Hand-over note after the visit to the coding-kit brand

The customer sells coding kits to schools and parents and has them made under contract. They want a small two-wheel robot car driven by a micro:bit V2 that the school already owns. Children aged eight and up build programs for it: drive, turn on the spot, follow a line, stop for obstacles, seek a torch, obey an infrared remote (38 kHz, usually from behind the car) and colour two headlamps.

- Volume: 20,000 a year. The contractor may change, so bought parts must be catalogue types.
- Cost: 12 US dollars ex works, without card and cells.
- Size: it stores in a tray cell of 140 by 110 mm, 75 mm high. Mass ready to drive: 250 g at most.
- Card: 51.6 mm wide, 42 mm tall, 1.6 mm thick, with 40 contact places at 1.27 mm along one long edge. It plugs in by hand. Its display, buttons and the USB port on the opposite edge stay usable.
- Supply: AA cells, 4.5 V in all. The customer's own rule is that a child can't reach the cells without a tool.
- Driving: at least 0.35 m/s on the level with fresh cells. It also has to climb a board tilted by 10 degrees and the 2 mm edge of a play mat.
- Line: black, 20 mm wide, on white paper.
- Obstacles: a wall, or a 20 mm thick book lying flat, noticed 100 mm ahead.
- Add-ons: two places that each take a 4.8 mm toy-brick pin.
- Abuse: a hand presses down with 30 N on the card, on the middle of the battery housing or on that housing's front edge. Children will also hold a wheel still at full power for some seconds.
- Use is indoors, on tables and classroom floors, with the usual dust and hair.

The customer likes the electronics to be visible, because pupils ask what each part does.

## Design

**What fits in 110 mm**

The tray sets the layout. The big items are the card, the cells, something that looks ahead and two motors. 4.5 V from AA cells means three in series.

Three cells abreast, with walls, make a box 48.5 mm wide. With the switch and a fuse at one end it is 69 mm long. I lay it across the car, over the axle, so the heaviest item loads the driven tyres. The tyres' inner faces are 80 mm apart, which leaves 5.5 mm at each end. The car is then 120 mm wide, so its length has to fit the tray's 110 mm side. Turned lengthwise, the box would need 69 mm, plus 41 mm for the card and nose and 5.5 mm for the tail: over 115 mm. A narrower track would let the car lie the other way in the tray, but the box's middle would then be 5 mm behind the axle and help the nose to lift.

The card could lie flat ahead of the box. But box 48.5, card 42, obstacle sensor 17 and tail 5.5 already add up to 113 mm before any socket. So it stands upright ahead of the box in an edge socket. USB is then on top, and the buttons clear everything in front. The sensor hides the lowest lamps of the display from straight ahead, but from about 20 degrees above level all of them show.

**One board as the frame**

The car needs a circuit board anyway. A moulded frame under it would add a mould and an assembly step, so at 12 dollars the board is the frame: 1.6 mm FR4, 95 mm long, 70 mm wide between the wheels and nearly 90 mm across the round nose. It also keeps the sockets, lamps and sensors in view; the small parts, which aren't drawn, lie under the battery box and show once that is off.

I check it with 30 N on the card, 33.7 mm ahead of the axle, with the front support at 61.5 mm. At the narrow neck, 28 mm ahead of the axle, the moment is 13.6 N × 28 mm = 380 N mm. Over 70 by 1.6 mm that gives 13 MPa, little for FR4, which bears over 300 in bending.

**Motors and wheels**

At the 250 g limit, a 10 degree slope pulls with 0.43 N. I add 0.1 N for rolling and the front support. On 22 mm tyre radius, each wheel needs 5.8 mN m.

The usual yellow toy gearmotor is cheap but about 22 mm high. Centred on this axle it would put the deck's underside about 9 mm above the floor, and a 7 mm line sensor under it would nearly drag. An N20 gearmotor is 10 by 12 mm and sold everywhere. At 50:1 on 4.5 V I expect 9 mN m continuous, 37 mN m at stall and 183 rpm, or 0.42 m/s. A 30:1 gearbox would give only 5.4 mN m, and 100:1 would halve the speed to 0.21 m/s. I take the low-current winding: it stalls at about 0.27 A, against 1.2 A for each bridge of the TB6612 driver. A held wheel then can't overload the electronics.

The motors lie on top of the deck, whose top is then 17 mm above the floor. Hung underneath, they would lift the deck to 28.6 mm and the card's USB port to 79 mm, which is too high for the tray.

A moulded ABS bracket clamps each motor. Its feet stay 0.25 mm off the deck when the saddle meets the can, so two M2 screws always clamp the motor and not the plastic. Two pegs square the axle. A small hook over the gearbox's rear plate holds the motor when someone pulls off a wheel. The bracket's top runs inward as a shelf that carries the battery box, which saves a separate carrier. One shape serves both sides.

The N20's gearbox is open on four sides, and hair from the floor would get into its gears. An ABS cover with 0.8 mm walls slides over it before the wheel goes on and grips its outer plate. A notch leaves room for the bracket's hook. The turning hub stays 4 mm clear around the cover, and the hub's boss sits 0.8 mm in front of it, so the cover can't come off while the wheel is on. Hair can still wind round the shaft in that gap, and the wheel has to come off to clear it.

The wheel is an ABS hub with a natural rubber tyre stretched over it. The hub's D bore is 0.08 mm tight and slit opposite the flat, so it springs onto the shaft without a screw. How much grip is left once the ABS has relaxed is to be tested. The worst wheel load is about 16 N, and where its flat begins, 6 mm inboard of the tread's middle, the 3 mm D shaft sees 16 × 6 / 2.0 mm³ = 48 MPa, where steel yields above 200. Inside the gearbox the same load puts about 18 N on the shaft's tail, drawn 0.8 mm thick: 18 × 2.5 / 0.05 mm³ = 900 MPa, which bends all but hardened steel. The supplier has to state the real tail and the permitted side load before release; below 16 N, a gearmotor with a stouter tail is needed.

**Nose and tail**

A swivel castor would kick the nose sideways at each reversal. I use a 12 mm steel ball in an acetal cup, with an acetal cap that takes the load to the deck. The cup's rim is 3.5 mm above the floor, clear of the mat's edge. With a fifth of the weight on it, 0.5 N at the mass limit, the ball needs 0.5 × 1.12 = 0.56 N to climb 2 mm. The motors give 2 × 9 / 22 = 0.82 N continuously. Each tyre then needs about 1 N × 9.2 mm = 9 mN m to climb the edge, just the continuous torque and far below stall.

Weight over the axle has a price. Both motors at stall give 74 mN m, while the weight holds the nose down with only about 2 N × 12 mm = 24 mN m. A full-power start can lift the nose. A nylon foot under the tail, 4.4 mm off the floor, stops that at 13 degrees, and the car drops back.

**Sensing**

Two reflective sensors sit 8 mm either side of the centre line, so on a centred 20 mm line the middle of each lies 2 mm inside the black, and the one that leaves it tells which way to steer. They are 8.4 mm above the floor.

The cheapest ready-made ultrasonic modules want 5 V, which three cells don't give. I make a small board for 3.3 V with two catalogue transducers. It leans 9 degrees toward the floor, so its axis is about 12 mm up at 100 mm ahead, at the height of a lying book. The infrared receiver looks back from the tail. Light is sensed by the card's own display, which costs nothing.

**Cells behind a screw**

The box is an ABS case with a sliding lid underneath. A snap tongue holds the lid while a sunk screw goes in, and the screw makes it a tool job. The box sits on two 20 by 28 mm pads of hook-and-loop tape. To change cells, one peels it off, turns it over, takes out the screw and slides the lid 2.5 mm. Screwing the box down would hold better but make every change longer. Peeling it off also frees the bracket nuts.

The switch and a 1.1 A resettable fuse are inside, so no lead outside the box is unfused. The two leads pass a gripping fork, leave at the right end, loop down beside the card socket and run between the shelves to a keyed plug on the tail. The motor leads are short and soldered to the deck.

**Making and building it**

At 20,000 a year, moulds pay for the hubs, tyres, brackets, gearbox covers, caster pieces and box, and small dies pay for the cell contacts. I keep openings in the moulds' direction where I can; only the box halves need slides.

The boards are reflowed first, with the card socket, then the other sockets, lamps and sensors are soldered. The caster goes under the nose. Motors are laid down and soldered, then clamped, and the covers are pushed over their gearboxes. The filled box goes on its tape, the wheels are pressed on up to their stops, and the sensor board and card are plugged in last.

**Check against the brief**

- Size: met, 120 by 95 by 67 mm in a cell of 140 by 110 by 75. Mass: met by estimate, 207 g with cells, of 250 allowed.
- Cost: not costed; the 12 dollars stay open until the parts list is priced. The board as frame, the shelf on the bracket and the screwless hub serve it; the gearbox covers add to it.
- Catalogue parts: met, though the sensor board's angled header must be bent 9 degrees further. The line sensor's pinout must be checked against its data sheet before boards are ordered.
- Card and its access: met, though the whole display shows only from about 20 degrees above level. Supply of 4.5 V: met. Tool rule: missed. It holds only as long as the lid's screw is in. If that gets lost at a cell change, a child can slide the lid off by hand, so the screw must be made captive in the lid before release. It reaches 6.5 mm into the case and has to leave it before the lid can slide, and its last 1.6 mm is a point that a retaining ring can't grip. The screw, its ring and the room at both bosses have to be worked out together; the model doesn't have this yet.
- Visible electronics: partly met; the small parts are hidden until the box is peeled off. The customer has to say whether that is enough for the pupils' questions.
- Speed: met by calculation. 0.42 m/s less 3% for rolling is 0.41 on the level, or 0.39 with the 52.7:1 of the drawn teeth, against 0.35. There are no encoders, so it won't run perfectly straight.
- Slope and mat edge: enough torque; grip to be tested.
- Line: to be tested, because these sensors work best at a few millimetres.
- Obstacles: to be tested. The axis meets the floor about 170 mm ahead, which may limit longer range.
- Remote: to be tested; from in front it may fail. Torch seeking: to be tested. Headlamps: met, with three-colour lamps.
- Brick pins: both holes are there, under the box's front corners with 14.6 mm of height above the deck. How well a pin holds in 1.6 mm of board is to be tested. The holes are 60 mm apart, not a multiple of the 8 mm brick pitch, so one beam can't span both.
- 30 N on the card: the deck holds by calculation; the socket's solder joints are to be tested. On the box's middle: about 8 MPa in each shelf, to be confirmed by test; the tails of the gearbox shafts stay open. On its front edge: to be tested, since the tape's rear edge must hold at least 30 × 13.5 / 28 = 14 N. If it lifts, the shelves must reach further forward.
- Held wheel: the driver copes; motor heating is to be tested.
- Dust and hair: partly met. The gearboxes are covered, but hair can enter the gap at each shaft and the ball's cup. A collar that closes the gap has to be worked out; the cup is to be tested on a dusty floor.

A fall from a table isn't covered by any figure here; the overhung shafts and the card would take it first. The customer has to say which drop the car must survive.

design.py (build123d, millimetres) builds the pieces and their assembly, and ends with product, the parts list, where each made piece names the folder of its shop programs. Its other words: bodies: what moves as one, the first standing still; joins: how the copies of a body hold; joints: a tree, each at 0 in the pose drawn; holds_by: the pair that keeps a setting, or hand, or load; couples: gears, screws, belts and cables; rolls: how it runs on the floor; cables: drawn only; order: each copy with the way it comes from, and how far; show: about six seconds of the product at work; along: threaded on before the wire is fixed; yearly: how many are made in a year; spec: the ratings, loads, sizes and flows of such a product; drives: what moves each axis; unit: two parts of one bought reducer or screw. Part 1 of 2:

FILE: design.py
"""Two-wheel robot car for the micro:bit. The axle lies along x at y = 0, the nose points to -y, +x is the car's left."""

from functools import cache
from math import atan2, cos, degrees, hypot, radians, sin, sqrt

from build123d import *


DRAFT = 0.6  # degrees, the usual draft of the moulded walls
LEAD_IN = 0.3
BOARD = 1.6  # chassis, sonar board and card
PIN_PITCH, PIN, PIN_HOLE = 2.54, 0.64, 1.0  # 0.1 inch headers
LEG, LEG_HOLE = 0.5, 0.9  # square leads of lamps and sensors

# Wheels
TYRE_R, TYRE_W, CROWN_R, SHOULDER_R, LIP_R = 22, 20, 32, 3.6, 1.8
GROOVES, GROOVE_W, GROOVE_DEPTH, GROOVE_FLOOR_R, TREAD_RIB = 18, 2.6, 1.6, 26, 0.8
GROOVE_BOW, GROOVE_END = (1.8, 5.5), (0.5, 10.5)  # round the tyre, along its axis
TYRE_HOLLOW_R, TYRE_STRETCH = 18.6, 0.4
TRACK = 100
HUB_R, HUB_FACE, HUB_DISC, HUB_WALL = 14.5, 7.8, 1.8, 1.6
HUB_RINGS, HUB_SLIT_W, HUB_SLIT_R = (3.6, 11.5), 1, 8
RIDGE_R, RIDGE_W = 15.3, 12.6  # keeps the tyre's beads apart
HUB_TEETH, HUB_TOOTH_GAP, HUB_TOOTH_H, HUB_BACK, HUB_RIBS, HUB_RIB_H = 12, 3.6, 5, 8.5, 3, 4  # inner side
HUB_BOSS_R, HUB_GRIP = 3, 0.08  # the slit boss springs open on the shaft, by a strain of 0.8%
HUB_STOP, HUB_BOSS_GAP = 1.2, 1  # the shaft's end stops on a web in the bore, with the boss this far from the gearbox's bush

# N20 gearmotor; z = 0 is its gearbox's face
MOTOR_W, MOTOR_H, GEARBOX_L, MOTOR_L = 12, 10, 9, 24
MOTOR_X = 43  # the gearbox overhangs the deck and reaches into the hub
SHAFT_D, SHAFT_FLAT, SHAFT_L, FLAT_FROM = 3, 2.5, 9.3, 1  # N20 D shaft
OUTPUT_BUSH_D, OUTPUT_BUSH_H = 3.9, 0.6
PLATE, MID_PLATE_Z, POST_AT, POST_D, FACE_HOLES = 0.7, -5.9, (4.2, -3.2), 2.2, 9
CAN_WALL, END_CAP, TERMINALS, ROTOR_SHAFT_D, BUSH_D = 0.5, 1.2, 7, 1, 2.6
MODULE, GEAR_PIN_AT, GEAR_PIN_D, GEAR_FACE, GEAR_PLAY = 0.2, (3, 2), 0.8, 0.7, 0.06
MESHES = [(10, 26), (10, 26), (10, 26), (9, 27)]  # pinion and wheel, from the rotor outward: 52.7 to 1
CLUSTERS = [(-7.9, -4.2), (-5.0, -2.8), (-3.9, -0.8)]  # where each cluster gear starts and ends

# Chassis
AXLE_Z = TYRE_R
DECK_Z = AXLE_Z - MOTOR_H / 2
NOSE_R, NOSE_Y, HORN_Y, DECK_W, DECK_CORNER_R = 45, -25, -28, 70, 3
TAIL_Y = 25
BRICK_HOLE_AT, BRICK_HOLE_D = (30, -22.5), 4.8  # toy-brick pin
M2_CLEAR = 2.2
SKID_Y, SKID_H, SKID_D, SKID_HOLE = 21, 11, 5, 3.2  # 4.4 off the floor, it ends a rearing start at 13 degrees

# Motor brackets
EAR_X, EAR_Y, EAR_R, EAR_H = 30, 10, 4, 3.3
BRACKET_L, BRACKET_W, BRACKET_H, BRACKET_EDGE_R = 12.4, 15, 11.6, 1.2
NUT_AF, NUT_H, NUT_SEAT = 4, 1.6, 1.5  # ISO 4032 M2
CLAMP_GAP = 0.25  # the saddle lies on the can while the feet are this far off the deck, so the screws clamp the motor at any tolerance
DOWEL_Y, DOWEL_D, DOWEL_HOLE, DOWEL_L = 13, 1.4, 1.5, 1.2  # a peg under each ear squares the axle on the deck
HOOK_L, HOOK_Y, HOOK_LIP_Y, HOOK_LIP_H, HOOK_PLAY = 2.5, (-2.6, 5.4), (-2.6, 0.6), 0.8, 0.15  # holds the motor when its wheel is pulled off
SHELF_X, SHELF_W, SHELF_RIB_H = (5, 25), 28, 2.2  # each bracket's top runs inward as a shelf for the battery box; x from the car's middle
COVER_WALL, COVER_L, COVER_GRIP, COVER_GAP = 0.8, 8.7, 0.06, 0.2  # keeps hair out of the gearbox; it grips the outer plate

# Caster; z = 0 is the ball's centre
CASTER_Y, BALL_D, BALL_PLAY = -61.5, 12, 0.15
CUP_R, CUP_BOTTOM, MOUTH_R, CUP_SLIT_W, CUP_SLIT_Z = 8, -2.5, 5.8, 1.4, 3
CUP_TOP = DECK_Z - BOARD - BALL_D / 2
CUP_BOSS_X, CUP_BOSS_D, CUP_BOSS_Z = 8.2, 5.2, 1
TAPPING_L, PILOT, PILOT_L = 8, 1.6, 7.2  # 2 mm tapping screws
CAP_R, CAP_FLANGE, CAP_SKIRT_Z = 6.5, 1.6, 5.2

# Battery box for three AA cells; z = 0 is its underside
BOX_L, BOX_W, BOX_H, BOX_CORNER_R, BOX_EDGE_R = 69, 48.5, 18, 1.8, 1.5
BOX_Y, SEAM = -4.8, 5.4
WALL, END_WALL, RIB, ROOT_R = 1.5, 2.1, 1.1, 0.4
PAD_L, PAD_W, PAD_H, PAD_X = SHELF_X[1] - SHELF_X[0], SHELF_W, 3, sum(SHELF_X) / 2  # hook-and-loop tape over each whole shelf
PAD_CORNER_R = 1
BOX_Z = DECK_Z + BRACKET_H + PAD_H
LATCH_Y, LATCH_W, LATCH_H, LATCH_DEPTH, PEG_W, PEG_H = 10, 7.8, 4.6, 1.15, 2.2, 1.5
WINDOW_W, WINDOW_Z = 5.5, (1, 3.4)
SILL, SILL_L, BARB, TONGUE_T, ARM_L, LID_PLAY = 1.6, 0.6, 0.45, 1.1, 8, 0.2  # the lid's two tongues
BARB_FLANK, TONGUE_LEAD_IN, LID_SLIDE = 0.6, 0.6, 2.5  # both flanks of the barb slope at 37 degrees
GUIDE_X, GUIDE_Y, GUIDE_H, GUIDE_PLAY = (-14, 28), (22.3, 23.2), 1.4, 0.1  # a lip on each side of the lid runs in a rebate of the case
REBATE_X = (-21, 29)
LID_SCREW_AT, LID_BOSS_D, HEAD_POCKET_D, CASE_BOSS_D = (-28.5, -2.6), 6.6, 4.3, 4.2  # a screw locks the lid
FUSE_AT, FUSE_D, FUSE_T, FUSE_LEGS, FUSE_LEG_L = (-28.5, 2.2, 12.7), 6.9, 3, 5.1, 6.5  # radial PTC fuse beside the switch
RECESS_X, RECESS_Y, RECESS_DEPTH = (-33, -24.4), (6, 20.2), 3
LEAD_HOLE_AT, LEAD_HOLE_D = (-17, 14), 4.2
GRIP_X, GRIP_W, GRIP_H, GRIP_SLOT = -30.5, 6, 5, 1.1  # a fork behind the hole pinches both leads
TOP_SLOT_X, TOP_SLOT_W = (30.7, 32), 6
SWITCH_X, SWITCH_Y = sum(RECESS_X) / 2, sum(RECESS_Y) / 2
SWITCH_BODY, KNOB, KNOB_H, SWITCH_TRAVEL = (5.8, 11.6, 5), 3.2, 4.5, 3  # slide switch, 11.6 x 5.8 x 5
SWITCH_Z = BOX_H - RECESS_DEPTH - RIB
PROP_X, PROP_L, PROP_PITCH = 0.8, 3.2, 9.8  # two ribs of the lid trap the switch in its well
CELL_D, CELL_L, CELL_PITCH, CELL_Z = 14.3, 50.3, 15.3, 9.1  # IEC LR6
BAY = (RECESS_X[1] + RIB, BOX_L / 2 - END_WALL - 0.2)  # the faces that the contacts lie on
CRADLES = (sum(BAY) / 2 - CELL_L / 4, sum(BAY) / 2 + CELL_L / 4)
STRIP, CONTACT_W, CONTACT_SLOT, CONTACT_BITE = 0.4, 13.6, 0.5, 0.1
POST_OUT, POST_IN = 1.2, 0.4  # a plus pole of 1 mm reaches past the posts, a flat minus end doesn't
CONTACT_H = BOX_H - WALL - SEAM
LUG_W, LUG_L, LUG_HOLE = 3.2, 3.6, 1
WAY_Y, WAY_W, WAY_H = -CELL_PITCH / 2, 3, 2.4  # the black lead's way under the case's top, between the front and the middle cell
SPRING_D, SPRING_WIRE, SPRING_COILS, SPRING_FREE = 4.8, 0.5, 3, 7
SPRING_L = BAY[1] - BAY[0] - 2 * STRIP - CELL_L

# micro:bit V2; y = 0 is its contact edge, z = 0 its front
CARD_W, CARD_H, CARD_CORNER_R, CARD_Y, CARD_Z = 51.6, 42, 3, -33.7, 24
EDGE_PITCH, EDGE_PLACES, FINGER_H, PLATING = 1.27, 40, 5.5, 0.1  # micro:bit edge connector
RING_PLACES, RING_Y, RING_D, RING_HOLE = (3.5, 11.5, 20.5, 29.5, 37.5), 6.4, 4.9, 4
MATRIX_Y, MATRIX_PITCH, TOUCH_Y, TOUCH_DOTS = 19.6, 4, 33.8, 3.8
BUTTON_X, BUTTON_Y, BUTTON, BUTTON_H, BUTTON_RIVETS = 20.1, 20.4, 6.2, 3.4, 4.4
RESET_X, CARD_JST_X = -10.3, -19.8
SOCKET_L, SOCKET_W, SOCKET_H, SOCKET_LIFT, SOCKET_TAIL, CONTACT_T = 57, 5.6, 12, 0.8, 4.3, 0.4
SOCKET_GRIP = 0.04  # slot and contacts are drawn this far into the card; in the bought socket only the contacts grip

# Ultrasonic module; z = 0 is the back of its board
SONAR_W, SONAR_H, SONAR_CORNER_R, SONAR_HOLES, SONAR_HOLE_D = 49, 22, 2.5, (43, 16), 2.8
SONAR_AT, SONAR_LEAN = (0, -52.4, 30.1), 9  # it leans toward the floor
BARREL_PITCH, BARREL_Y, BARREL_D, BARREL_L, BARREL_MOUTH, BARREL_PINS = 26.6, -0.5, 16, 12.4, 12.8, 10
HEADER_Y = -4
BITES, BITE_PITCH, BITE_D = 4, 1.1, 0.6  # what is left of the drilled break-off tab on each end
SONAR_SOCKET_Y, SONAR_SOCKET_H = -48.8, 5

# Lamps, sensors and the battery plug on the deck
LAMP_AT, LAMP_SPLAY, LAMP_D, LAMP_L, LAMP_FLANGE = (29.6, -43, 23.3), 3, 10, 14, (11, 2)
LAMP_LEG_PITCH, LAMP_LEG_BACK = 1.8, 1.5
LINE_AT, LINE_PINS = (8, -43), (5.5, 2.54)  # TCRT5000 under the deck
LINE_CLIPS, LINE_CLIP_HOLE, LINE_KEY_AT = 3.8, 2.5, (-4.65, -2.45)  # its two clips, and the peg that lets it in one way only
RECEIVER_AT = (10, 21)  # TSOP38238 on the tail, looking back
PLUG_AT, PLUG_PITCH, PLUG_HOLE = (-10, 21.6), 2, 0.75  # JST PH, upright on the tail behind the box
PLUG_Y, PLUG_SOCKET_H, PLUG_SEAT, PLUG_H = (-1.7, 2.8), 6, 1.2, 8
MOTOR_PAD_AT, MOTOR_PAD_HOLE = (14.5, 6), 0.8
WIRE_D, MOTOR_WIRE_D = 1.3, 1

SIDES = (-1, 1)  # right, left
ON_FLOOR = (Align.CENTER, Align.CENTER, Align.MIN)


def block(x, y, z, mode=Mode.ADD):
    """A box in the part that is being built; each size is (from, to), or a width about 0."""
    spans = [s if isinstance(s, tuple) else (-s / 2, s / 2) for s in (x, y, z)]
    with Locations(tuple(sum(s) / 2 for s in spans)):
        Box(*(abs(b - a) for a, b in spans), mode=mode)


def rod(d, z0, z1, mode=Mode.ADD):
    """A cylinder along z in the part that is being built."""
    with Locations((0, 0, (z0 + z1) / 2)):
        Cylinder(d / 2, abs(z1 - z0), mode=mode)


def level(z):
    return Plane.XY.offset(z)


def on_deck(place, x, y):
    """Where a point of a placed part lies on the chassis board."""
    return tuple((place * Pos(x, y)).position)[:2]


def edge_x(place):
    """Where a contact place of the card's edge lies, counted from 1."""
    return (place - (EDGE_PLACES + 1) / 2) * EDGE_PITCH


def row(count, pitch):
    return [(k - (count - 1) / 2) * pitch for k in range(count)]


FINGER_PLACES = [p for p in range(1, EDGE_PLACES + 1) if all(abs(p - ring) > 2 for ring in RING_PLACES)]
LAMP_PLACES = [Pos(s * LAMP_AT[0], *LAMP_AT[1:]) * Rot(0, 0, s * LAMP_SPLAY) * Rot(90, 0, 0) for s in SIDES]
LAMP_HOLES = [[tuple((place * Pos(x, 0, -LAMP_LEG_BACK)).position)[:2] for x in row(4, LAMP_LEG_PITCH)] for place in LAMP_PLACES]
LINE_PLACES = [Pos(s * LINE_AT[0], LINE_AT[1], DECK_Z - BOARD) * Rot(180, 0, 0) for s in SIDES]
DOWELS = [(s * EAR_X, t * DOWEL_Y) for s in SIDES for t in SIDES]
SONAR = Pos(SONAR_AT) * Rot(90 + SONAR_LEAN, 0, 0)


# ---------------------------------------------------------------- boards

def make_chassis_board():
    with BuildPart() as board:
        with BuildSketch() as outline:
            with Locations((0, NOSE_Y)):
                Circle(NOSE_R)
            with Locations((0, HORN_Y)):
                Rectangle(3 * NOSE_R, 2 * NOSE_R, align=(Align.CENTER, Align.MIN), mode=Mode.SUBTRACT)
                Rectangle(DECK_W, TAIL_Y - HORN_Y, align=(Align.CENTER, Align.MIN))
            fillet(outline.vertices().filter_by(lambda v: abs(v.X) > 1), DECK_CORNER_R)
        extrude(amount=BOARD)
        with Locations([(s * BRICK_HOLE_AT[0], BRICK_HOLE_AT[1]) for s in SIDES]):
            Hole(BRICK_HOLE_D / 2)
        with Locations([(s * CUP_BOSS_X, CASTER_Y) for s in SIDES] + [(s * EAR_X, t * EAR_Y) for s in SIDES for t in SIDES]):
            Hole(M2_CLEAR / 2)
        with Locations([(x, SONAR_SOCKET_Y) for x in row(4, PIN_PITCH)]):
            Hole(PIN_HOLE / 2)
        with Locations(DOWELS):
            Hole(DOWEL_HOLE / 2)
        with Locations((0, SKID_Y)):
            Hole(SKID_HOLE / 2)
        with Locations(LAMP_HOLES[0] + LAMP_HOLES[1] + [(RECEIVER_AT[0] + x, RECEIVER_AT[1]) for x in row(3, PIN_PITCH)]):
            Hole(LEG_HOLE / 2)
        for place in LINE_PLACES:
            with Locations([on_deck(place, x, y) for x in row(2, LINE_PINS[0]) for y in row(2, LINE_PINS[1])] + [on_deck(place, *LINE_KEY_AT)]):
                Hole(PIN_HOLE / 2)
            with Locations([on_deck(place, 0, y) for y in row(2, LINE_CLIPS)]):
                Hole(LINE_CLIP_HOLE / 2)
        with Locations(PLUG_AT), GridLocations(PLUG_PITCH, 0, 2, 1):
            Hole(PLUG_HOLE / 2)
        with GridLocations(2 * MOTOR_PAD_AT[0], 2 * MOTOR_PAD_AT[1], 2, 2):
            Hole(MOTOR_PAD_HOLE / 2)
    return board.part


def make_sonar_board():
    with BuildPart() as board:
        with BuildSketch():
            RectangleRounded(SONAR_W, SONAR_H, SONAR_CORNER_R)
            with GridLocations(SONAR_W, BITE_PITCH, 2, BITES):
                Circle(BITE_D / 2, mode=Mode.SUBTRACT)
        extrude(amount=BOARD)
        with GridLocations(*SONAR_HOLES, 2, 2):
            Hole(SONAR_HOLE_D / 2)
        with Locations((0, BARREL_Y)), GridLocations(BARREL_PITCH, BARREL_PINS, 2, 2):
            Hole(PIN_HOLE / 2)
        with Locations([(x, HEADER_Y) for x in row(4, PIN_PITCH)]):
            Hole(PIN_HOLE / 2)
    return board.part


# ---------------------------------------------------------------- wheel

def tyre_section():
    """The tyre's section before it is hollowed and grooved; x is the radius."""
    with BuildSketch() as section:
        with Locations((TYRE_R - CROWN_R, 0)):
            Circle(CROWN_R)
        with Locations((HUB_R - TYRE_STRETCH, 0)):
            Rectangle(TYRE_R, TYRE_W, align=(Align.MIN, Align.CENTER), mode=Mode.INTERSECT)
        fillet(section.vertices().filter_by(lambda v: v.X > HUB_R and abs(v.Y) > 1), SHOULDER_R)
        fillet(section.vertices().group_by(Axis.X)[0], LIP_R)
    return section.sketch


def tread_groove():
    """Both halves of one S-shaped groove, with the rib left between them."""
    with BuildPart() as groove:
        with BuildSketch(Plane.YZ.offset(HUB_R)):
            for s in SIDES:
                with BuildLine():
                    flanks = [ThreePointArc((w, s * TREAD_RIB / 2), (w - s * GROOVE_BOW[0], s * GROOVE_BOW[1]), (w - s * GROOVE_END[0], s * GROOVE_END[1]))
                              for w in (-GROOVE_W / 2 - s * 0.2, GROOVE_W / 2 - s * 0.2)]
                    Line(flanks[0] @ 0, flanks[1] @ 0)
                    Line(flanks[0] @ 1, flanks[1] @ 1)
                make_face()
        extrude(amount=TYRE_R - HUB_R + 1, dir=(1, 0, 0))
        with BuildSketch(Plane.XZ):
            with Locations((TYRE_R - GROOVE_DEPTH - GROOVE_FLOOR_R, 0)):
                Circle(GROOVE_FLOOR_R)
            with Locations((HUB_R - 1, 0)):
                Rectangle(TYRE_R, TYRE_W + 4, align=(Align.MIN, Align.CENTER), mode=Mode.INTERSECT)
        revolve(axis=Axis.Z, mode=Mode.SUBTRACT)
    return groove.part


@cache
def make_tyre():
    section, groove = tyre_section(), tread_groove()
    with BuildPart() as tyre:
        with BuildSketch(Plane.XZ):
            add(section)
            with Locations((TYRE_HOLLOW_R, 0)):
                RectangleRounded(TYRE_HOLLOW_R / 2, RIDGE_W, 2.4, align=(Align.MAX, Align.CENTER), mode=Mode.SUBTRACT)
        revolve(axis=Axis.Z)
        with PolarLocations(0, GROOVES, start_angle=180 / GROOVES):
            add(groove, mode=Mode.SUBTRACT)
    return tyre.part


def d_section(d, across):
    """The N20 shaft's section, with its flat toward -x."""
    with BuildSketch() as section:
        Circle(d / 2)
        with Locations((d / 2 - across, 0)):
            Rectangle(d, d, align=(Align.MAX, Align.CENTER), mode=Mode.SUBTRACT)
    return section.sketch


HUB_BOSS_Z = MOTOR_X + OUTPUT_BUSH_H + HUB_BOSS_GAP - TRACK / 2
HUB_STOP_Z = MOTOR_X + SHAFT_L - TRACK / 2


def hub_bore(start, end, draft):
    """The D bore from the web to one end of the boss."""
    section = d_section(SHAFT_D - HUB_GRIP, SHAFT_FLAT - HUB_GRIP)
    with BuildPart() as bore:
        with BuildSketch(level(start)):
            add(section)
        extrude(amount=end - start, taper=-draft)
    return bore.part


def hub_face_bore():
    return hub_bore(HUB_STOP_Z + HUB_STOP, HUB_FACE, DRAFT)


@cache
def make_hub():
    inner, under, lean = HUB_R - HUB_WALL, HUB_FACE - HUB_DISC, sin(radians(1))
    bore = [hub_bore(HUB_STOP_Z, HUB_BOSS_Z, 0), hub_face_bore()]
    with BuildPart() as hub:
        with BuildSketch(Plane.XZ):
            Polygon((0, HUB_FACE), (HUB_R - 0.4, HUB_FACE), (HUB_R - 0.05, HUB_FACE - 0.4), (HUB_R, RIDGE_W / 2), (RIDGE_R - 0.5, RIDGE_W / 2),
                    (RIDGE_R - 0.1, RIDGE_W / 2 - 0.5), (RIDGE_R, 0), (RIDGE_R - 0.1, 0.5 - RIDGE_W / 2), (RIDGE_R - 0.5, -RIDGE_W / 2),
                    (HUB_R, -RIDGE_W / 2), (HUB_R - 0.05, 0.4 - HUB_BACK), (HUB_R - 0.4, -HUB_BACK), (inner + lean * (under + HUB_BACK), -HUB_BACK),
                    (inner, under - 0.8), (inner - 0.8, under), (HUB_BOSS_R + 0.5, under), (HUB_BOSS_R, under - 0.5),
                    (HUB_BOSS_R - lean * (under - HUB_BOSS_Z), HUB_BOSS_Z), (0, HUB_BOSS_Z), align=None)
        revolve(axis=Axis.Z)
        with BuildSketch(level(-HUB_BACK)):  # gaps between the teeth
            with PolarLocations(HUB_R, HUB_TEETH, start_angle=180 / HUB_TEETH):
                Rectangle(2 * HUB_WALL + 2, HUB_TOOTH_GAP)
        extrude(amount=HUB_TOOTH_H, taper=DRAFT, mode=Mode.SUBTRACT)
        with BuildSketch(level(under)):  # ribs
            with PolarLocations((HUB_BOSS_R + inner) / 2, HUB_RIBS, start_angle=180 / HUB_RIBS):
                Rectangle(inner - HUB_BOSS_R + 1, RIB)
        extrude(amount=-HUB_RIB_H, taper=DRAFT)
        with Locations((0, 0, HUB_FACE + 0.3)):  # two shallow rings on the face
            for r in HUB_RINGS:
                Torus(r, 0.45, mode=Mode.SUBTRACT)
        add(bore, mode=Mode.SUBTRACT)
        with Locations((0, 0, HUB_BOSS_Z)):
            Cone(SHAFT_D / 2 + LEAD_IN, SHAFT_D / 2 - LEAD_IN, 2 * LEAD_IN, align=ON_FLOOR, mode=Mode.SUBTRACT)
        with BuildSketch(level(HUB_FACE)):  # the slit, which also parts the web
            with Locations((HUB_SLIT_R, 0)):
                Rectangle(HUB_SLIT_R + SHAFT_FLAT - SHAFT_D / 2 - 0.2, HUB_SLIT_W, align=(Align.MAX, Align.CENTER))
        extrude(amount=HUB_BOSS_Z - HUB_FACE, taper=-DRAFT, mode=Mode.SUBTRACT)
    return hub.part


# ---------------------------------------------------------------- motor bracket and caster

def saddle():
    """The room for the N20 can under the bracket."""
    r = MOTOR_W / 2 + 0.05
    with BuildPart() as room:
        with BuildSketch(Plane.YZ):
            with BuildLine():
                Polyline((-r, MOTOR_H / 2), (-r - 0.1, 0), (r + 0.1, 0), (r, MOTOR_H / 2))
                CenterArc((0, MOTOR_H / 2), r, 0, 180)
            make_face()
            Rectangle(BRACKET_W, MOTOR_H, align=(Align.CENTER, Align.MIN), mode=Mode.INTERSECT)
        extrude(amount=BRACKET_L, both=True)
    return room.part


SHELF_END, SHELF_ROOT = (x - EAR_X for x in SHELF_X)


@cache
def make_motor_bracket():
    """z = 0 is the deck, x = 0 the screws; the gearbox's rear plate lies between the face at +x and the hook's lip."""
    room, back = saddle(), EAR_R - BRACKET_L
    with BuildPart() as bracket:
        with BuildSketch(level(CLAMP_GAP)):
            with Locations((EAR_R, 0)):
                Rectangle(EAR_R - SHELF_ROOT + 0.15, BRACKET_W, align=(Align.MAX, Align.CENTER))
        extrude(amount=BRACKET_H - CLAMP_GAP, taper=DRAFT)
        fillet(bracket.edges().group_by(Axis.Z)[-1].filter_by(Axis.X), BRACKET_EDGE_R)
        fillet(bracket.faces().sort_by(Axis.X)[-1].edges().filter_by(lambda e: e.center().Z > 1), 0.4)
        with BuildSketch(level(MOTOR_H)):  # under the shelf the walls draw downward
            with Locations((SHELF_ROOT, 0)):
                Rectangle(SHELF_ROOT - back, BRACKET_W, align=(Align.MAX, Align.CENTER))
        extrude(amount=CLAMP_GAP - MOTOR_H, taper=DRAFT)
        with BuildSketch(level(MOTOR_H)):  # shelf
            with Locations((PAD_X - EAR_X, 0)):
                RectangleRounded(PAD_L, SHELF_W, PAD_CORNER_R)
        extrude(amount=BRACKET_H - MOTOR_H, taper=DRAFT)
        for s in SIDES:  # ribs along the shelf and across it
            with BuildSketch(Plane.XZ.offset(s * (BRACKET_W / 2 - RIB / 2 - 0.15))):
                Polygon((back + 0.5, MOTOR_H), (SHELF_END + 1, MOTOR_H), (SHELF_END + 1, MOTOR_H - 0.5), (back + 0.5, MOTOR_H - SHELF_RIB_H), align=None)
            extrude(amount=RIB / 2, both=True)
        with BuildSketch(Plane.YZ.offset(back + 0.3)):
            half = [(BRACKET_W / 2 - 0.5, MOTOR_H - SHELF_RIB_H), (SHELF_W / 2 - 1, MOTOR_H - 0.5), (SHELF_W / 2 - 1, MOTOR_H)]
            Polygon(*half, *[(-y, z) for y, z in reversed(half)], align=None)
        extrude(amount=RIB)
        with BuildSketch(level(CLAMP_GAP)):
            SlotCenterToCenter(2 * EAR_Y, 2 * EAR_R, rotation=90)
        extrude(amount=EAR_H - CLAMP_GAP, taper=DRAFT)
        with GridLocations(0, 2 * DOWEL_Y, 1, 2):
            rod(DOWEL_D, -DOWEL_L, CLAMP_GAP)
        chamfer(bracket.edges().group_by(Axis.Z)[0], LEAD_IN)
        add(room, mode=Mode.SUBTRACT)
        lip, tip = MOTOR_X - GEARBOX_L + PLATE + HOOK_PLAY - EAR_X, EAR_R + HOOK_L
        block((EAR_R - 1, tip), HOOK_Y, (MOTOR_H + 0.1, BRACKET_H))
        block((lip, tip), HOOK_LIP_Y, (MOTOR_H - HOOK_LIP_H, BRACKET_H))
        with BuildSketch(level(NUT_SEAT)):
            with GridLocations(0, 2 * EAR_Y, 1, 2):
                RegularPolygon(NUT_AF / 2 + 0.08, 6, major_radius=False)
        extrude(amount=EAR_H - NUT_SEAT, taper=-3, mode=Mode.SUBTRACT)
        with GridLocations(0, 2 * EAR_Y, 1, 2):
            rod(M2_CLEAR, 0, EAR_H, Mode.SUBTRACT)
    return bracket.part


def make_gearbox_cover():
    """A cap over the gearbox, in the motor's frame; it leaves room for the bracket's hook and the deck's edge."""
    hook_end, deck_end = EAR_X + EAR_R + HOOK_L - MOTOR_X, DECK_W / 2 - MOTOR_X
    with BuildPart() as cover:
        with BuildSketch(level(-COVER_L)):
            RectangleRounded(MOTOR_W + 2 * COVER_WALL + 0.2, MOTOR_H + 2 * COVER_WALL + 0.2, 1)
        extrude(amount=COVER_L + COVER_WALL, taper=DRAFT)
        with BuildSketch(level(0)):
            Rectangle(MOTOR_W - COVER_GRIP, MOTOR_H - COVER_GRIP)
        extrude(amount=-GEARBOX_L, taper=-DRAFT, mode=Mode.SUBTRACT)
        rod(OUTPUT_BUSH_D + 2 * COVER_GAP, 0, COVER_WALL, Mode.SUBTRACT)
        block((HOOK_Y[0] - COVER_GAP, HOOK_Y[1] + COVER_GAP), (0, MOTOR_H), (-GEARBOX_L, hook_end + COVER_GAP), Mode.SUBTRACT)
        block(2 * MOTOR_W, (-MOTOR_H, 0.1 - MOTOR_H / 2), (-GEARBOX_L, deck_end + COVER_GAP), Mode.SUBTRACT)
    return cover.part


def cup_room():
    """The inside of the caster cup: mouth, ball seat, bore and the cap's shoulder."""
    seat, shoulder = BALL_D / 2 + BALL_PLAY, CUP_TOP - CAP_FLANGE
    with BuildPart() as room:
        with BuildSketch(Plane.XZ):
            with BuildLine():
                lip = (MOUTH_R, -sqrt(seat ** 2 - MOUTH_R ** 2))
                Polyline((seat, 0), (seat + 0.08, shoulder), (CAP_R + 0.1, shoulder), (CAP_R + 0.2, CUP_TOP), (0, CUP_TOP), (0, CUP_BOTTOM), (MOUTH_R, CUP_BOTTOM), lip)
                RadiusArc(lip, (seat, 0), -seat)
            make_face()
        revolve(axis=Axis.Z)
    return room.part


@cache
def cup_outside():
    """The caster cup and its two screw bosses as one solid."""
    with BuildPart() as cup:
        with BuildSketch(level(CUP_TOP)):
            Circle(CUP_R + 0.05)
        extrude(amount=CUP_BOTTOM - CUP_TOP, taper=DRAFT)
        fillet(cup.edges().sort_by(Axis.Z)[0], 0.9)
        with BuildSketch(level(CUP_TOP)):
            with GridLocations(2 * CUP_BOSS_X, 0, 2, 1):
                Circle(CUP_BOSS_D / 2)
        extrude(amount=CUP_BOSS_Z - CUP_TOP, taper=DRAFT)
    return cup.part


@cache
def make_caster_cup():
    outside, room = cup_outside(), cup_room()
    with BuildPart() as cup:
        add(outside)
        add(room, mode=Mode.SUBTRACT)
        with BuildSketch(level(CUP_SLIT_Z)):
            with PolarLocations(CUP_R - 1, 4, start_angle=45):
                Rectangle(4, CUP_SLIT_W)
        extrude(amount=CUP_TOP - CUP_SLIT_Z, taper=-DRAFT, mode=Mode.SUBTRACT)
        with Locations([(s * CUP_BOSS_X, 0, CUP_TOP) for s in SIDES]):
            CounterSinkHole(PILOT / 2, PILOT / 2 + LEAD_IN, depth=PILOT_L, counter_sink_angle=60)
    return cup.part


@cache
def make_caster_cap():
    """A dish that rides on the ball; its post and rim carry the load to the deck."""
    seat, shoulder = BALL_D / 2 + BALL_PLAY, CUP_TOP - CAP_FLANGE
    with BuildPart() as cap:
        with BuildSketch(Plane.XZ):
            Polygon((0, CAP_SKIRT_Z), (BALL_D / 2 - LEAD_IN, CAP_SKIRT_Z), (BALL_D / 2, CAP_SKIRT_Z + LEAD_IN), (BALL_D / 2 + 0.05, shoulder),
                    (CAP_R - 0.05, shoulder), (CAP_R, CUP_TOP), (CAP_R - 1.5, CUP_TOP), (CAP_R - 1.8, shoulder - 0.6), (1.5, shoulder - 0.4), (1.2, CUP_TOP), (0, CUP_TOP), align=None)
            with Locations((0, -BALL_PLAY)):
                Circle(seat, mode=Mode.SUBTRACT)
        revolve(axis=Axis.Z)
    return cap.part


# ---------------------------------------------------------------- battery box

LID_END = BOX_L / 2 - END_WALL  # the case's left wall runs down past the lid's open end


def box_half(height, edge_r):
    """The box's outside from the seam up or down."""
    with BuildPart() as half:
        with BuildSketch(level(SEAM)):
            RectangleRounded(BOX_L, BOX_W, BOX_CORNER_R)
        extrude(amount=height, taper=DRAFT)
        fillet(half.edges().group_by(Axis.Z)[-1 if height > 0 else 0], edge_r)
    return half.part


@cache
def case_room():
    """What the core leaves free in the case, before the ribs go in."""
    with BuildPart() as room:
        with BuildSketch(level(SEAM)):
            RectangleRounded(BOX_L - 2 * END_WALL, BOX_W - 2 * WALL, 0.6)
        extrude(amount=BOX_H - WALL - SEAM, taper=DRAFT)
        fillet(room.edges().group_by(Axis.Z)[-1], ROOT_R)
    return room.part


def latch_peg():
    """What a tab of the lid hangs on."""
    with BuildPart() as peg:
        block((0.25 - BOX_L / 2, -LID_END), PEG_W, (SEAM + 0.3, SEAM + 0.3 + PEG_H))
        chamfer(peg.edges().group_by(Axis.X)[0], LEAD_IN)
    return peg.part


def case_rebates():
    """The room for the lid's two lips, with a lead-in along the rim."""
    y, top = GUIDE_Y[1] + GUIDE_PLAY, SEAM + GUIDE_H + LID_PLAY
    with BuildPart() as rebates:
        with BuildSketch(Plane.YZ.offset(REBATE_X[0])):
            Polygon((GUIDE_Y[0], SEAM), (y + LEAD_IN, SEAM), (y, SEAM + LEAD_IN), (y, top), (GUIDE_Y[0], top), align=None)
        extrude(amount=REBATE_X[1] - REBATE_X[0])
        mirror(about=Plane.XZ)
    return rebates.part


def case_openings(side, reach=1):
    """What is formed in the case's right (-1) or left (1) end wall, running out past it by reach."""
    out, peg = BOX_L / 2 + reach, latch_peg()
    with BuildPart() as openings:
        if side < 0:
            with BuildSketch(Plane.YZ.offset(LATCH_DEPTH - BOX_L / 2)) as recesses:
                with Locations([(s * LATCH_Y, SEAM) for s in SIDES]):
                    Rectangle(LATCH_W, LATCH_H, align=(Align.CENTER, Align.MIN))
                fillet(recesses.vertices().group_by(Axis.Y)[-1], 1)
            extrude(amount=-LATCH_DEPTH - reach)
            with Locations([(0, s * LATCH_Y) for s in SIDES]):
                add(peg, mode=Mode.SUBTRACT)
            with BuildSketch(Plane.YZ.offset(0.5 - LID_END)):
                with Locations(LEAD_HOLE_AT):
                    Circle(LEAD_HOLE_D / 2)
            extrude(amount=LID_END - 0.5 - out)
        else:
            with Locations([(0, s * LATCH_Y) for s in SIDES]):
                block((LID_END - 0.5, out), WINDOW_W, (SILL, WINDOW_Z[1]))
                block((LID_END + SILL_L, out), WINDOW_W, WINDOW_Z)
    return openings.part


def contact_spans(end):
    """Middle and width of the terminal and the bridge at the bay's right (-1) or left (1) end."""
    return (-end * CELL_PITCH, CONTACT_W), (end * CELL_PITCH / 2, CONTACT_W + CELL_PITCH)


@cache
def make_battery_case():
    upper, lower, room = box_half(BOX_H - SEAM, BOX_EDGE_R), box_half(-SEAM, 1), case_room()
    openings = [case_openings(s) for s in SIDES] + [case_rebates()]
    ceiling, inside = BOX_H - WALL, BOX_W - 2 * WALL + 0.6
    with BuildPart() as case:
        add(lower)
        with BuildSketch(level(SEAM)):
            with Locations((LID_END, 0)):
                Rectangle(2 * BOX_L, 2 * BOX_W, align=(Align.MAX, Align.CENTER))
        extrude(amount=-SEAM, taper=-DRAFT, mode=Mode.SUBTRACT)
        add(upper)
        add(room, mode=Mode.SUBTRACT)
        with BuildSketch(level(ceiling)):  # cradles for the cells
            with Locations([(x, 0) for x in CRADLES]):
                Rectangle(RIB, inside)
        extrude(amount=-5, taper=DRAFT)
        with BuildSketch(Plane.YZ.offset(BAY[0] + 2)):
            with Locations([(y, CELL_Z) for y in row(3, CELL_PITCH)]):
                Circle(CELL_D / 2 + 0.15)
        extrude(amount=CELL_L, mode=Mode.SUBTRACT)
        with Locations([(x, WAY_Y) for x in CRADLES]):  # a fork in each cradle grips the black lead
            block(2 * RIB, GRIP_SLOT, (SEAM, ceiling), Mode.SUBTRACT)
            block(2 * RIB, CELL_PITCH / 2, (SEAM, ceiling - WAY_H), Mode.SUBTRACT)
        with BuildSketch(level(ceiling)):  # partition between cells and switch
            with Locations((BAY[0], 0)):
                Rectangle(RIB + 0.2, inside, align=(Align.MAX, Align.CENTER))
            with Locations((BAY[0], WAY_Y)):
                Rectangle(4 * RIB, WIRE_D + 0.3, mode=Mode.SUBTRACT)
        extrude(amount=-CONTACT_H, taper=DRAFT)
        for end, face in zip(SIDES, BAY):  # slotted posts for the contacts
            with BuildSketch(level(ceiling)):
                x = face - end * (POST_OUT - POST_IN) / 2
                with Locations((x, -end * CELL_PITCH / 2)):
                    Rectangle(POST_OUT + POST_IN, 3.6)
                with Locations([(x, s * (inside / 2 - 0.9)) for s in SIDES]):
                    Rectangle(POST_OUT + POST_IN, 1.8)
            extrude(amount=-CONTACT_H, taper=DRAFT)
            with BuildSketch(level(ceiling)):
                for y, width in contact_spans(end):
                    with Locations((face - end * CONTACT_SLOT / 2, y)):
                        Rectangle(CONTACT_SLOT, width - 0.18)
            extrude(amount=-CONTACT_H, taper=-DRAFT, mode=Mode.SUBTRACT)
        with BuildSketch(level(ceiling)):  # the fork of the leads
            with Locations((GRIP_X, LEAD_HOLE_AT[0])):
                Rectangle(RIB, GRIP_W)
                Rectangle(RIB, GRIP_SLOT, mode=Mode.SUBTRACT)
        extrude(amount=-GRIP_H, taper=DRAFT)
        with BuildSketch(level(ceiling)):  # the boss of the lid's screw
            with Locations(LID_SCREW_AT):
                Circle(CASE_BOSS_D / 2)
        extrude(amount=-CONTACT_H, taper=DRAFT)
        with BuildSketch(level(SEAM)):
            with Locations(LID_SCREW_AT):
                Circle(PILOT / 2 + 0.03)
        extrude(amount=CONTACT_H, taper=DRAFT, mode=Mode.SUBTRACT)
        with Locations((*LID_SCREW_AT, SEAM)):
            Cone(PILOT / 2 + LEAD_IN, PILOT / 2 - LEAD_IN, 2 * LEAD_IN, align=ON_FLOOR, mode=Mode.SUBTRACT)
        with BuildSketch(level(ceiling)):  # four ribs hold the fuse, and leave it air
            with Locations(FUSE_AT[:2]):
                Rectangle(RIB, FUSE_T + 3.4)
                Rectangle(FUSE_D + 2, RIB)
                Rectangle(FUSE_D - 0.14, FUSE_T - 0.14, mode=Mode.SUBTRACT)
        extrude(amount=-GRIP_H, taper=DRAFT)
        with BuildSketch(level(ceiling)):  # the well of the switch
            with Locations((SWITCH_X, SWITCH_Y)):
                Rectangle(RECESS_X[1] - RECESS_X[0] + 0.4, RECESS_Y[1] - RECESS_Y[0] + 2 * RIB)
        extrude(amount=SWITCH_Z - 3 - ceiling, taper=DRAFT)
        with BuildSketch(level(SWITCH_Z)):
            with Locations((SWITCH_X, SWITCH_Y)):
                Rectangle(SWITCH_BODY[0] - 0.1, SWITCH_BODY[1] - 0.1)
        extrude(amount=-3, taper=-DRAFT, mode=Mode.SUBTRACT)
        with Locations((SWITCH_X, SWITCH_Y)):
            block(KNOB + 0.6, KNOB + SWITCH_TRAVEL + 0.6, (SWITCH_Z, BOX_H), Mode.SUBTRACT)
        with BuildSketch(level(BOX_H)):
            with Locations((SWITCH_X, SWITCH_Y)):
                Rectangle(RECESS_X[1] - RECESS_X[0], RECESS_Y[1] - RECESS_Y[0])
        extrude(amount=-RECESS_DEPTH, taper=3, mode=Mode.SUBTRACT)
        with Locations((0, CELL_PITCH)):
            block(TOP_SLOT_X, TOP_SLOT_W, (ceiling, BOX_H), Mode.SUBTRACT)
        add(openings, mode=Mode.SUBTRACT)
    return case.part


@cache
def lid_room():
    """The hollow of the lid, open toward the case's left wall."""
    with BuildPart() as room:
        with BuildSketch(level(SEAM)):
            with Locations((-LID_END, 0)):
                RectangleRounded(2 * BOX_L, BOX_W - 2 * WALL, 0.6, align=(Align.MIN, Align.CENTER))
        extrude(amount=WALL - SEAM, taper=DRAFT)
        fillet(room.edges().group_by(Axis.Z)[0], ROOT_R)
    return room.part


def tab_windows(reach=1):
    """The windows in the lid's two tabs, running out past its end by reach."""
    with BuildPart() as windows:
        with Locations([(0, s * LATCH_Y) for s in SIDES]):
            block((-BOX_L / 2 - reach, LATCH_DEPTH - BOX_L / 2), PEG_W + 0.6, (SEAM, SEAM + 0.3 + PEG_H + LID_PLAY))
    return windows.part


def head_pocket():
    """The pocket and the hole for the lid's screw."""
    with BuildPart() as pocket:
        with BuildSketch(level(SEAM - WALL)):
            with Locations(LID_SCREW_AT):
                Circle(HEAD_POCKET_D / 2)
        extrude(amount=WALL - SEAM, taper=-DRAFT)
        with Locations(LID_SCREW_AT):
            rod(M2_CLEAR, 0, SEAM)
    return pocket.part


@cache
def make_battery_lid():
    lower, room, windows, pocket = box_half(-SEAM, 1), lid_room(), tab_windows(), head_pocket()
    end, tongue_w, rest = LID_END - LID_PLAY, WINDOW_W - 0.5, SILL + 0.05
    hook, tip, under, top = LID_END + SILL_L, BOX_L / 2 - 0.15, SILL + LID_PLAY, WINDOW_Z[1] - LEAD_IN
    with BuildPart() as lid:
        add(lower)
        add(room, mode=Mode.SUBTRACT)
        with BuildSketch(level(WALL)):
            with Locations((end, 0)):
                Rectangle(BOX_L, 2 * BOX_W, align=(Align.MIN, Align.CENTER))
        extrude(amount=SEAM, taper=-DRAFT, mode=Mode.SUBTRACT)
        block((end, BOX_L), 2 * BOX_W, (0, WALL), Mode.SUBTRACT)
        with Locations((0, -LATCH_Y)):
            block((end - ARM_L, end), tongue_w + 2, (0, WALL), Mode.SUBTRACT)
        with BuildSketch(Plane.XZ.offset(LATCH_Y)):  # snap arm in the front window; it holds the lid while the screw goes in, and slides off at about 5 N
            Polygon((end - ARM_L, WALL - TONGUE_T), (end, WALL - TONGUE_T), (end, rest), (hook, rest), (hook + BARB_FLANK, rest - BARB), (tip - BARB_FLANK, rest - BARB),
                    (tip, rest), (tip, rest + TONGUE_T), (end - 1.4, rest + TONGUE_T), (end - 2.4, WALL), (end - ARM_L, WALL), align=None)
        extrude(amount=tongue_w / 2, both=True)
        with BuildSketch(Plane.XZ.offset(-LATCH_Y)):  # stiff tongue in the rear window; with the two tabs it holds the case down
            Polygon((end - 3, WALL), (end, WALL), (end, under), (tip - LEAD_IN, under), (tip, under + LEAD_IN), (tip, top), (end - 1.4, top), align=None)
        extrude(amount=tongue_w / 2, both=True)
        with BuildSketch():  # side lead-ins at their tips
            with Locations([(tip, s * LATCH_Y + t * tongue_w / 2) for s in SIDES for t in SIDES]):
                RegularPolygon(TONGUE_LEAD_IN, 4)
        extrude(amount=SEAM, mode=Mode.SUBTRACT)
        for s in SIDES:  # guide lips
            with BuildSketch(Plane.YZ.offset(GUIDE_X[0])):
                inner, outer, crest = s * GUIDE_Y[0], s * GUIDE_Y[1], SEAM + GUIDE_H
                Polygon((inner - s * 0.1, WALL), (outer, WALL), (outer, crest - 0.6), (outer - s * 0.4, crest), (inner, crest), align=None)
            extrude(amount=GUIDE_X[1] - GUIDE_X[0], dir=(1, 0, 0))
        with BuildSketch(level(WALL)):  # the boss round the screw's head
            with Locations(LID_SCREW_AT):
                Circle(LID_BOSS_D / 2)
        extrude(amount=SEAM - WALL, taper=DRAFT)
        add(pocket, mode=Mode.SUBTRACT)
        with BuildSketch(level(WALL)):  # props under the switch
            with Locations((SWITCH_X + PROP_X, SWITCH_Y)), GridLocations(0, PROP_PITCH, 1, 2):
                Rectangle(PROP_L, RIB)
        extrude(amount=SWITCH_Z - SWITCH_BODY[2] - LID_PLAY - WALL, taper=DRAFT)
        with BuildSketch(Plane.YZ.offset(LATCH_DEPTH - 0.05 - BOX_L / 2)) as tabs:
            with Locations([(s * LATCH_Y, SEAM) for s in SIDES]):
                Trapezoid(LATCH_W - 0.8, LATCH_H - 0.5, 88, align=(Align.CENTER, Align.MIN))
            fillet(tabs.vertices().group_by(Axis.Y)[-1], 0.8)
        extrude(amount=-0.95)
        add(windows, mode=Mode.SUBTRACT)
    return lid.part


def contact_outline(width, lug):
    """Corners (x, y, radius) of a cell contact, anticlockwise. y = 0 goes in first; the barbs bite the case's slots. A terminal has a lug, a bridge a notch for the black lead."""
    half = width / 2 - 0.15
    notch = [] if lug else [(WAY_W / 2, WAY_H, 1), (WAY_W / 2, 0, 0.4)]
    side = [(half - 0.6, 0, 0.3), (half, 0.6, 0.3), (half, CONTACT_H - 5, 0), (width / 2 + CONTACT_BITE, CONTACT_H - 3.5, 0),
            (width / 2 + CONTACT_BITE, CONTACT_H - 2, 0), (half, CONTACT_H - 1.8, 0), (half, CONTACT_H, 0.4)]
    tag = [(LUG_W / 2, CONTACT_H, 0.3), (LUG_W / 2, CONTACT_H + LUG_L, 1)] if lug else []
    corners = notch + side + tag
    return corners + [(-x, y, r) for x, y, r in reversed(corners)]


LUG_HOLE_AT = (0, CONTACT_H + LUG_L - LUG_W / 2)


def contact(width, lug):
    corners = contact_outline(width, lug)
    with BuildPart() as plate:
        with BuildSketch() as outline:
            Polygon(*[c[:2] for c in corners], align=None)
            for x, y, r in corners:
                if r:
                    fillet(outline.vertices().sort_by_distance((x, y, 0))[0], r)
            if lug:
                with Locations(LUG_HOLE_AT):
                    Circle(LUG_HOLE / 2, mode=Mode.SUBTRACT)
        extrude(amount=STRIP)
    return plate.part


def make_terminal_contact():
    return contact(CONTACT_W, lug=True)


def make_bridge_contact():
    return contact(CONTACT_W + CELL_PITCH, lug=False)


def make_cell_spring():
    with BuildPart() as spring:
        rod(SPRING_D, 0, SPRING_L)
        rod(SPRING_D - 2 * SPRING_WIRE, 0, SPRING_L, Mode.SUBTRACT)
    return spring.part


def make_tape_pad():
    """Self-adhesive hook-and-loop tape: the hook half sticks on the shelf, the loop half on the lid, and the box peels off between them. Drawn mated, as one"""
    with BuildPart() as pad:
        with BuildSketch():
            RectangleRounded(PAD_L, PAD_W, PAD_CORNER_R)
        extrude(amount=PAD_H)
    return pad.part

# ---------------------------------------------------------------- bought: gearmotor

def gear(teeth, gap_first=False):
    """A spur gear's outline with straight flanks and a tooth on +x, or a gap on -x"""
    pitch_r = MODULE * teeth / 2
    flank = [(pitch_r - 1.25 * MODULE, 0.65 * MODULE), (pitch_r, 0.65 * MODULE), (pitch_r + 0.9 * MODULE, 0.2 * MODULE)]
    tooth = [(r, -w) for r, w in flank] + [(r, w) for r, w in reversed(flank)]
    turns = [radians(gap_first * (180 + 180 / teeth) + 360 * k / teeth) for k in range(teeth)]
    with BuildSketch() as outline:
        Polygon(*[(r * cos(a) - w * sin(a), r * sin(a) + w * cos(a)) for a in turns for r, w in tooth], align=None)
    return outline.sketch


def can_section(inset):
    with BuildSketch() as section:
        Circle(MOTOR_W / 2 - inset)
        Rectangle(MOTOR_W, MOTOR_H - 2 * inset, mode=Mode.INTERSECT)
    return section.sketch


def make_motor_can():
    outer, inner, back = can_section(0), can_section(CAN_WALL), END_CAP - MOTOR_L
    with BuildPart() as can:
        extrude(outer.moved(Pos(0, 0, back)), -GEARBOX_L - back)
        extrude(inner.moved(Pos(0, 0, back)), -GEARBOX_L - back - 1, mode=Mode.SUBTRACT)
        rod(BUSH_D, back, -GEARBOX_L, Mode.SUBTRACT)
        with GridLocations(3.4, MOTOR_H, 2, 2):  # the dents that hold the magnets
            block(0.7, 0.4, (-19, -13), Mode.SUBTRACT)
    return can.part


def make_motor_end_cap():
    outer = can_section(0)
    with BuildPart() as cap:
        extrude(outer.moved(Pos(0, 0, -MOTOR_L)), END_CAP)
        rod(5, -MOTOR_L - 1.2, -MOTOR_L)
        rod(BUSH_D, END_CAP - MOTOR_L - 1, END_CAP - MOTOR_L, Mode.SUBTRACT)
        with GridLocations(TERMINALS, 0, 2, 1):
            block(0.3, 1.5, (-MOTOR_L, END_CAP - MOTOR_L), Mode.SUBTRACT)
    return cap.part


def make_motor_terminal():
    """A solder tag with the brush leaf that lies on the commutator."""
    inside = END_CAP - MOTOR_L
    with BuildPart() as terminal:
        block((TERMINALS / 2 - 0.15, TERMINALS / 2 + 0.15), 1.5, (-MOTOR_L - 1.6, inside + 1.2))
        block((TERMINALS / 2 - 0.15, TERMINALS / 2 + 0.15), (0, 1.2), (inside + 0.4, inside + 1.2))
        block((-0.6, TERMINALS / 2), (1, 1.2), (inside + 0.4, inside + 1.2))
        with Locations((TERMINALS / 2, 0, -MOTOR_L - 0.9)):
            Cylinder(0.35, 1, rotation=(0, 90, 0), mode=Mode.SUBTRACT)
    return terminal.part


def make_motor_magnet():
    inner = can_section(CAN_WALL)
    with BuildPart() as magnet:
        with BuildSketch(level(-20)):
            add(inner)
            Circle(4.1, mode=Mode.SUBTRACT)
            with Locations((2, 0)):
                Rectangle(MOTOR_W, MOTOR_W, align=(Align.MIN, Align.CENTER), mode=Mode.INTERSECT)
        extrude(amount=9)
    return magnet.part


def make_motor_bush():
    with BuildPart() as bush:
        rod(BUSH_D, 0, 1)
        rod(ROTOR_SHAFT_D + GEAR_PLAY, 0, 1, Mode.SUBTRACT)
    return bush.part


def make_motor_rotor():
    pinion = gear(MESHES[0][0])
    with BuildPart() as rotor:
        with BuildSketch(level(-19)):  # three poles
            Circle(3.85)
            Circle(3.2, mode=Mode.SUBTRACT)
            with PolarLocations(3.5, 3, start_angle=60):
                Rectangle(2, 1.2, mode=Mode.SUBTRACT)
            with PolarLocations(1.7, 3):
                Rectangle(3.4, 1.2)
        extrude(amount=7)
        with PolarLocations(2, 3):  # windings
            block(1.8, 2.8, (-20.2, -10.8))
        rod(ROTOR_SHAFT_D, 0.3 - MOTOR_L, -8)
        rod(2, END_CAP - MOTOR_L + 0.1, -20.4)  # commutator
        rod(2, -10.6, -GEARBOX_L - 1.1)  # thrust washer
        extrude(pinion.moved(Pos(0, 0, PLATE - GEARBOX_L + 0.1)), 1.2)
    return rotor.part


def make_gearbox_frame():
    """Three brass plates on two posts, with the pin of the cluster gears and the output bush."""
    with BuildPart() as frame:
        for z in (-GEARBOX_L, MID_PLATE_Z, -PLATE):
            with BuildSketch(level(z)):
                RectangleRounded(MOTOR_W, MOTOR_H, 0.6)
            extrude(amount=PLATE)
        with Locations([(s * POST_AT[0], s * POST_AT[1]) for s in SIDES]):
            rod(POST_D, -GEARBOX_L, 0)
        with Locations(GEAR_PIN_AT):
            rod(3, MID_PLATE_Z, MID_PLATE_Z + PLATE, Mode.SUBTRACT)
            rod(GEAR_PIN_D, -GEARBOX_L, 0)
        rod(OUTPUT_BUSH_D, 0, OUTPUT_BUSH_H)
        rod(SHAFT_D + GEAR_PLAY, -PLATE, OUTPUT_BUSH_H, Mode.SUBTRACT)
        rod(GEAR_PIN_D + GEAR_PLAY, MID_PLATE_Z, MID_PLATE_Z + PLATE, Mode.SUBTRACT)
        rod(BUSH_D, -GEARBOX_L, PLATE - GEARBOX_L, Mode.SUBTRACT)
        with GridLocations(FACE_HOLES, 0, 2, 1):
            rod(1.6, -PLATE, 0, Mode.SUBTRACT)
    return frame.part


def cluster(k):
    """The wheel of one mesh with the pinion of the next. The first and last run on the pin, the second on the output shaft's tail."""
    (start, end), on_pin = CLUSTERS[k], k != 1
    wheel, pinion = gear(MESHES[k][1], on_pin), gear(MESHES[k + 1][0], on_pin)
    with BuildPart() as gears:
        extrude(wheel.moved(Pos(0, 0, start)), GEAR_FACE)
        extrude(pinion.moved(Pos(0, 0, start)), end - start)
        rod(GEAR_PIN_D + GEAR_PLAY, start, end, Mode.SUBTRACT)
    return gears.part


def make_first_gear():
    return cluster(0)


def make_second_gear():
    return cluster(1)


def make_third_gear():
    return cluster(2)


def make_output_shaft():
    wheel, flat, start = gear(MESHES[-1][1]), d_section(SHAFT_D, SHAFT_FLAT), CLUSTERS[1][1] + 0.1
    with BuildPart() as shaft:
        extrude(flat.moved(Pos(0, 0, FLAT_FROM)), SHAFT_L - FLAT_FROM)
        chamfer(shaft.edges().group_by(Axis.Z)[-1], LEAD_IN)
        rod(SHAFT_D, start, FLAT_FROM)
        extrude(wheel.moved(Pos(0, 0, start)), -PLATE - 0.1 - start)
        rod(GEAR_PIN_D, MID_PLATE_Z, start)
    return shaft.part


# ---------------------------------------------------------------- bought: micro:bit and its socket

def make_card_ring():
    """A plated 4 mm hole with its pad on both faces."""
    with BuildPart() as ring:
        for z in (-PLATING, -BOARD):
            with BuildSketch(level(z)):
                with Locations((0, RING_Y)):
                    Circle(RING_D / 2)
                with Locations((0, 1)):
                    Rectangle(RING_D - 0.2, RING_Y - 2, align=(Align.CENTER, Align.MIN))
            extrude(amount=PLATING)
        with Locations((0, RING_Y)):
            rod(RING_HOLE + 2 * PLATING, -BOARD, 0)
            rod(RING_HOLE, -BOARD, 0, Mode.SUBTRACT)
    return ring.part


def make_card_finger():
    with BuildPart() as finger:
        block(0.9, (1, FINGER_H - 0.6), (-PLATING, 0))
    return finger.part


def make_card_touch_pad():
    with BuildPart() as pad:
        with BuildSketch():
            SlotOverall(8.7, 4.8)
            SlotOverall(6.9, 3, mode=Mode.SUBTRACT)
        extrude(amount=-PLATING)
    return pad.part


def make_card_touch_dot():
    with BuildPart() as dot:
        rod(1, -PLATING, 0)
    return dot.part


def make_card():
    ring, finger, touch_pad, dot = make_card_ring(), make_card_finger(), make_card_touch_pad(), make_card_touch_dot()
    with BuildPart() as card:
        with BuildSketch():
            RectangleRounded(CARD_W, CARD_H, CARD_CORNER_R, align=(Align.CENTER, Align.MIN))
            with Locations([(edge_x(p), -1.4) for p in RING_PLACES]):  # notches for clips
                Circle(2.2, mode=Mode.SUBTRACT)
        extrude(amount=-BOARD)
        with Locations([(edge_x(p), RING_Y) for p in RING_PLACES]):
            Hole(RING_HOLE / 2 + PLATING)
        with Locations([(edge_x(p), 0) for p in RING_PLACES]):
            add(ring, mode=Mode.SUBTRACT)
        with Locations([(edge_x(p), 0) for p in FINGER_PLACES]):
            add(finger, mode=Mode.SUBTRACT)
        with Locations((0, TOUCH_Y)):
            add(touch_pad, mode=Mode.SUBTRACT)
            with GridLocations(TOUCH_DOTS, 0, 2, 1):
                add(dot, mode=Mode.SUBTRACT)
        with Locations([(s * x, y) for s in SIDES for x, y in ((24.6, BUTTON_Y), (2.4, 37.6))] + [(8, 31.7)]):  # tooling, USB pegs, microphone
            Hole(0.45)
        with BuildSketch():  # slots for the USB shell's legs
            with Locations([(s * 3.6, 40.4) for s in SIDES]):
                SlotOverall(1.5, 0.8, rotation=90)
        extrude(amount=-BOARD, mode=Mode.SUBTRACT)
        for x, y, size, height in ((0, 21, 9, 2.5), (14, 25, 7, 0.9), (-16, 23, 5, 0.9), (17, 12, 2, 1)):  # speaker, processor, USB chip, motion sensor
            with Locations(Pos(x, y) * Rot(0, 0, 45)):
                block(size, size, (-BOARD - height, -BOARD))
        with Locations((RESET_X, CARD_H - BUTTON / 2)):
            block(BUTTON, BUTTON, (-BOARD - 2.6, -BOARD))
            rod(3.4, -BOARD - 3.4, -BOARD)
    return card.part


def make_card_led():
    with BuildPart() as led:
        block(0.9, 1.9, (0, 0.25))
        block(0.9, 1.2, (0, 0.6))
    return led.part


def make_card_button():
    with BuildPart() as button:
        with BuildSketch():
            RectangleRounded(BUTTON, BUTTON, 0.4)
        extrude(amount=BUTTON_H)
        rod(3.5, 0, BUTTON_H + 1.4)
        fillet(button.edges().sort_by(Axis.Z)[-1], 0.3)
        with GridLocations(BUTTON_RIVETS, BUTTON_RIVETS, 2, 2):
            rod(1.2, 0, BUTTON_H + 0.7)
    return button.part


def make_button_cover():
    with BuildPart() as cover:
        with BuildSketch(level(BUTTON_H)):
            RectangleRounded(BUTTON - 0.2, BUTTON - 0.2, 0.4)
            Circle(1.8, mode=Mode.SUBTRACT)
            with GridLocations(BUTTON_RIVETS, BUTTON_RIVETS, 2, 2):
                Circle(0.6, mode=Mode.SUBTRACT)
        extrude(amount=0.25)
    return cover.part


def make_button_leg():
    with BuildPart() as leg:
        block(1.2, (BUTTON / 2, BUTTON / 2 + 1.4), (0, 0.3))
        block(0.7, (BUTTON / 2, BUTTON / 2 + 0.5), (0, 1.4))
    return leg.part


def make_card_usb():
    """Micro-USB B; y = 0 is the card's top edge, z = 0 its back."""
    with BuildPart() as usb:
        with BuildSketch(Plane.XZ.offset(-1.2)) as shell:
            Polygon((-2.7, 0), (-3.75, -1), (-3.75, -2.5), (3.75, -2.5), (3.75, -1), (2.7, 0), align=None)
            fillet(shell.vertices(), 0.5)
        extrude(amount=5.6, dir=(0, -1, 0))
        with BuildSketch(Plane.XZ.offset(-1.2)):
            Polygon((-2.6, -0.3), (-3.45, -1.1), (-3.45, -2.2), (3.45, -2.2), (3.45, -1.1), (2.6, -0.3), align=None)
        extrude(amount=4, dir=(0, -1, 0), mode=Mode.SUBTRACT)
        block(5, (-3, 0.6), (-1.9, -1.3))
        block(6.4, (0.9, 1.2), (-2.9, -2.3))  # the lips that lead the plug in
        block(4.8, (0.9, 1.2), (-0.2, 0.3))
        with GridLocations(7.8, 0, 2, 1):
            block(0.6, (0.9, 1.2), (-2.1, -1.2))
    return usb.part


def make_card_battery_socket():
    """JST PH, left empty; y = 0 is the card's top edge, z = 0 its back."""
    with BuildPart() as socket:
        block(7.9, (-6, 0), (-5, 0))
        block(6.3, (-4.8, 0), (-4.3, -0.6), Mode.SUBTRACT)
        block(2.6, (-4, 0), (-5, -4), Mode.SUBTRACT)
        with GridLocations(7.9, 0, 2, 1):
            block(2, (-1.6, 0), (-3, -1.6), Mode.SUBTRACT)
        with GridLocations(7, 0, 2, 1):
            block(0.9, (-7.6, -6), (-3, 0))
        with GridLocations(PLUG_PITCH, 0, 2, 1):
            block(LEG, (-5, -1.4), (-2.2, -1.7))
    return socket.part


CARD_SEAT = CARD_Z - DECK_Z
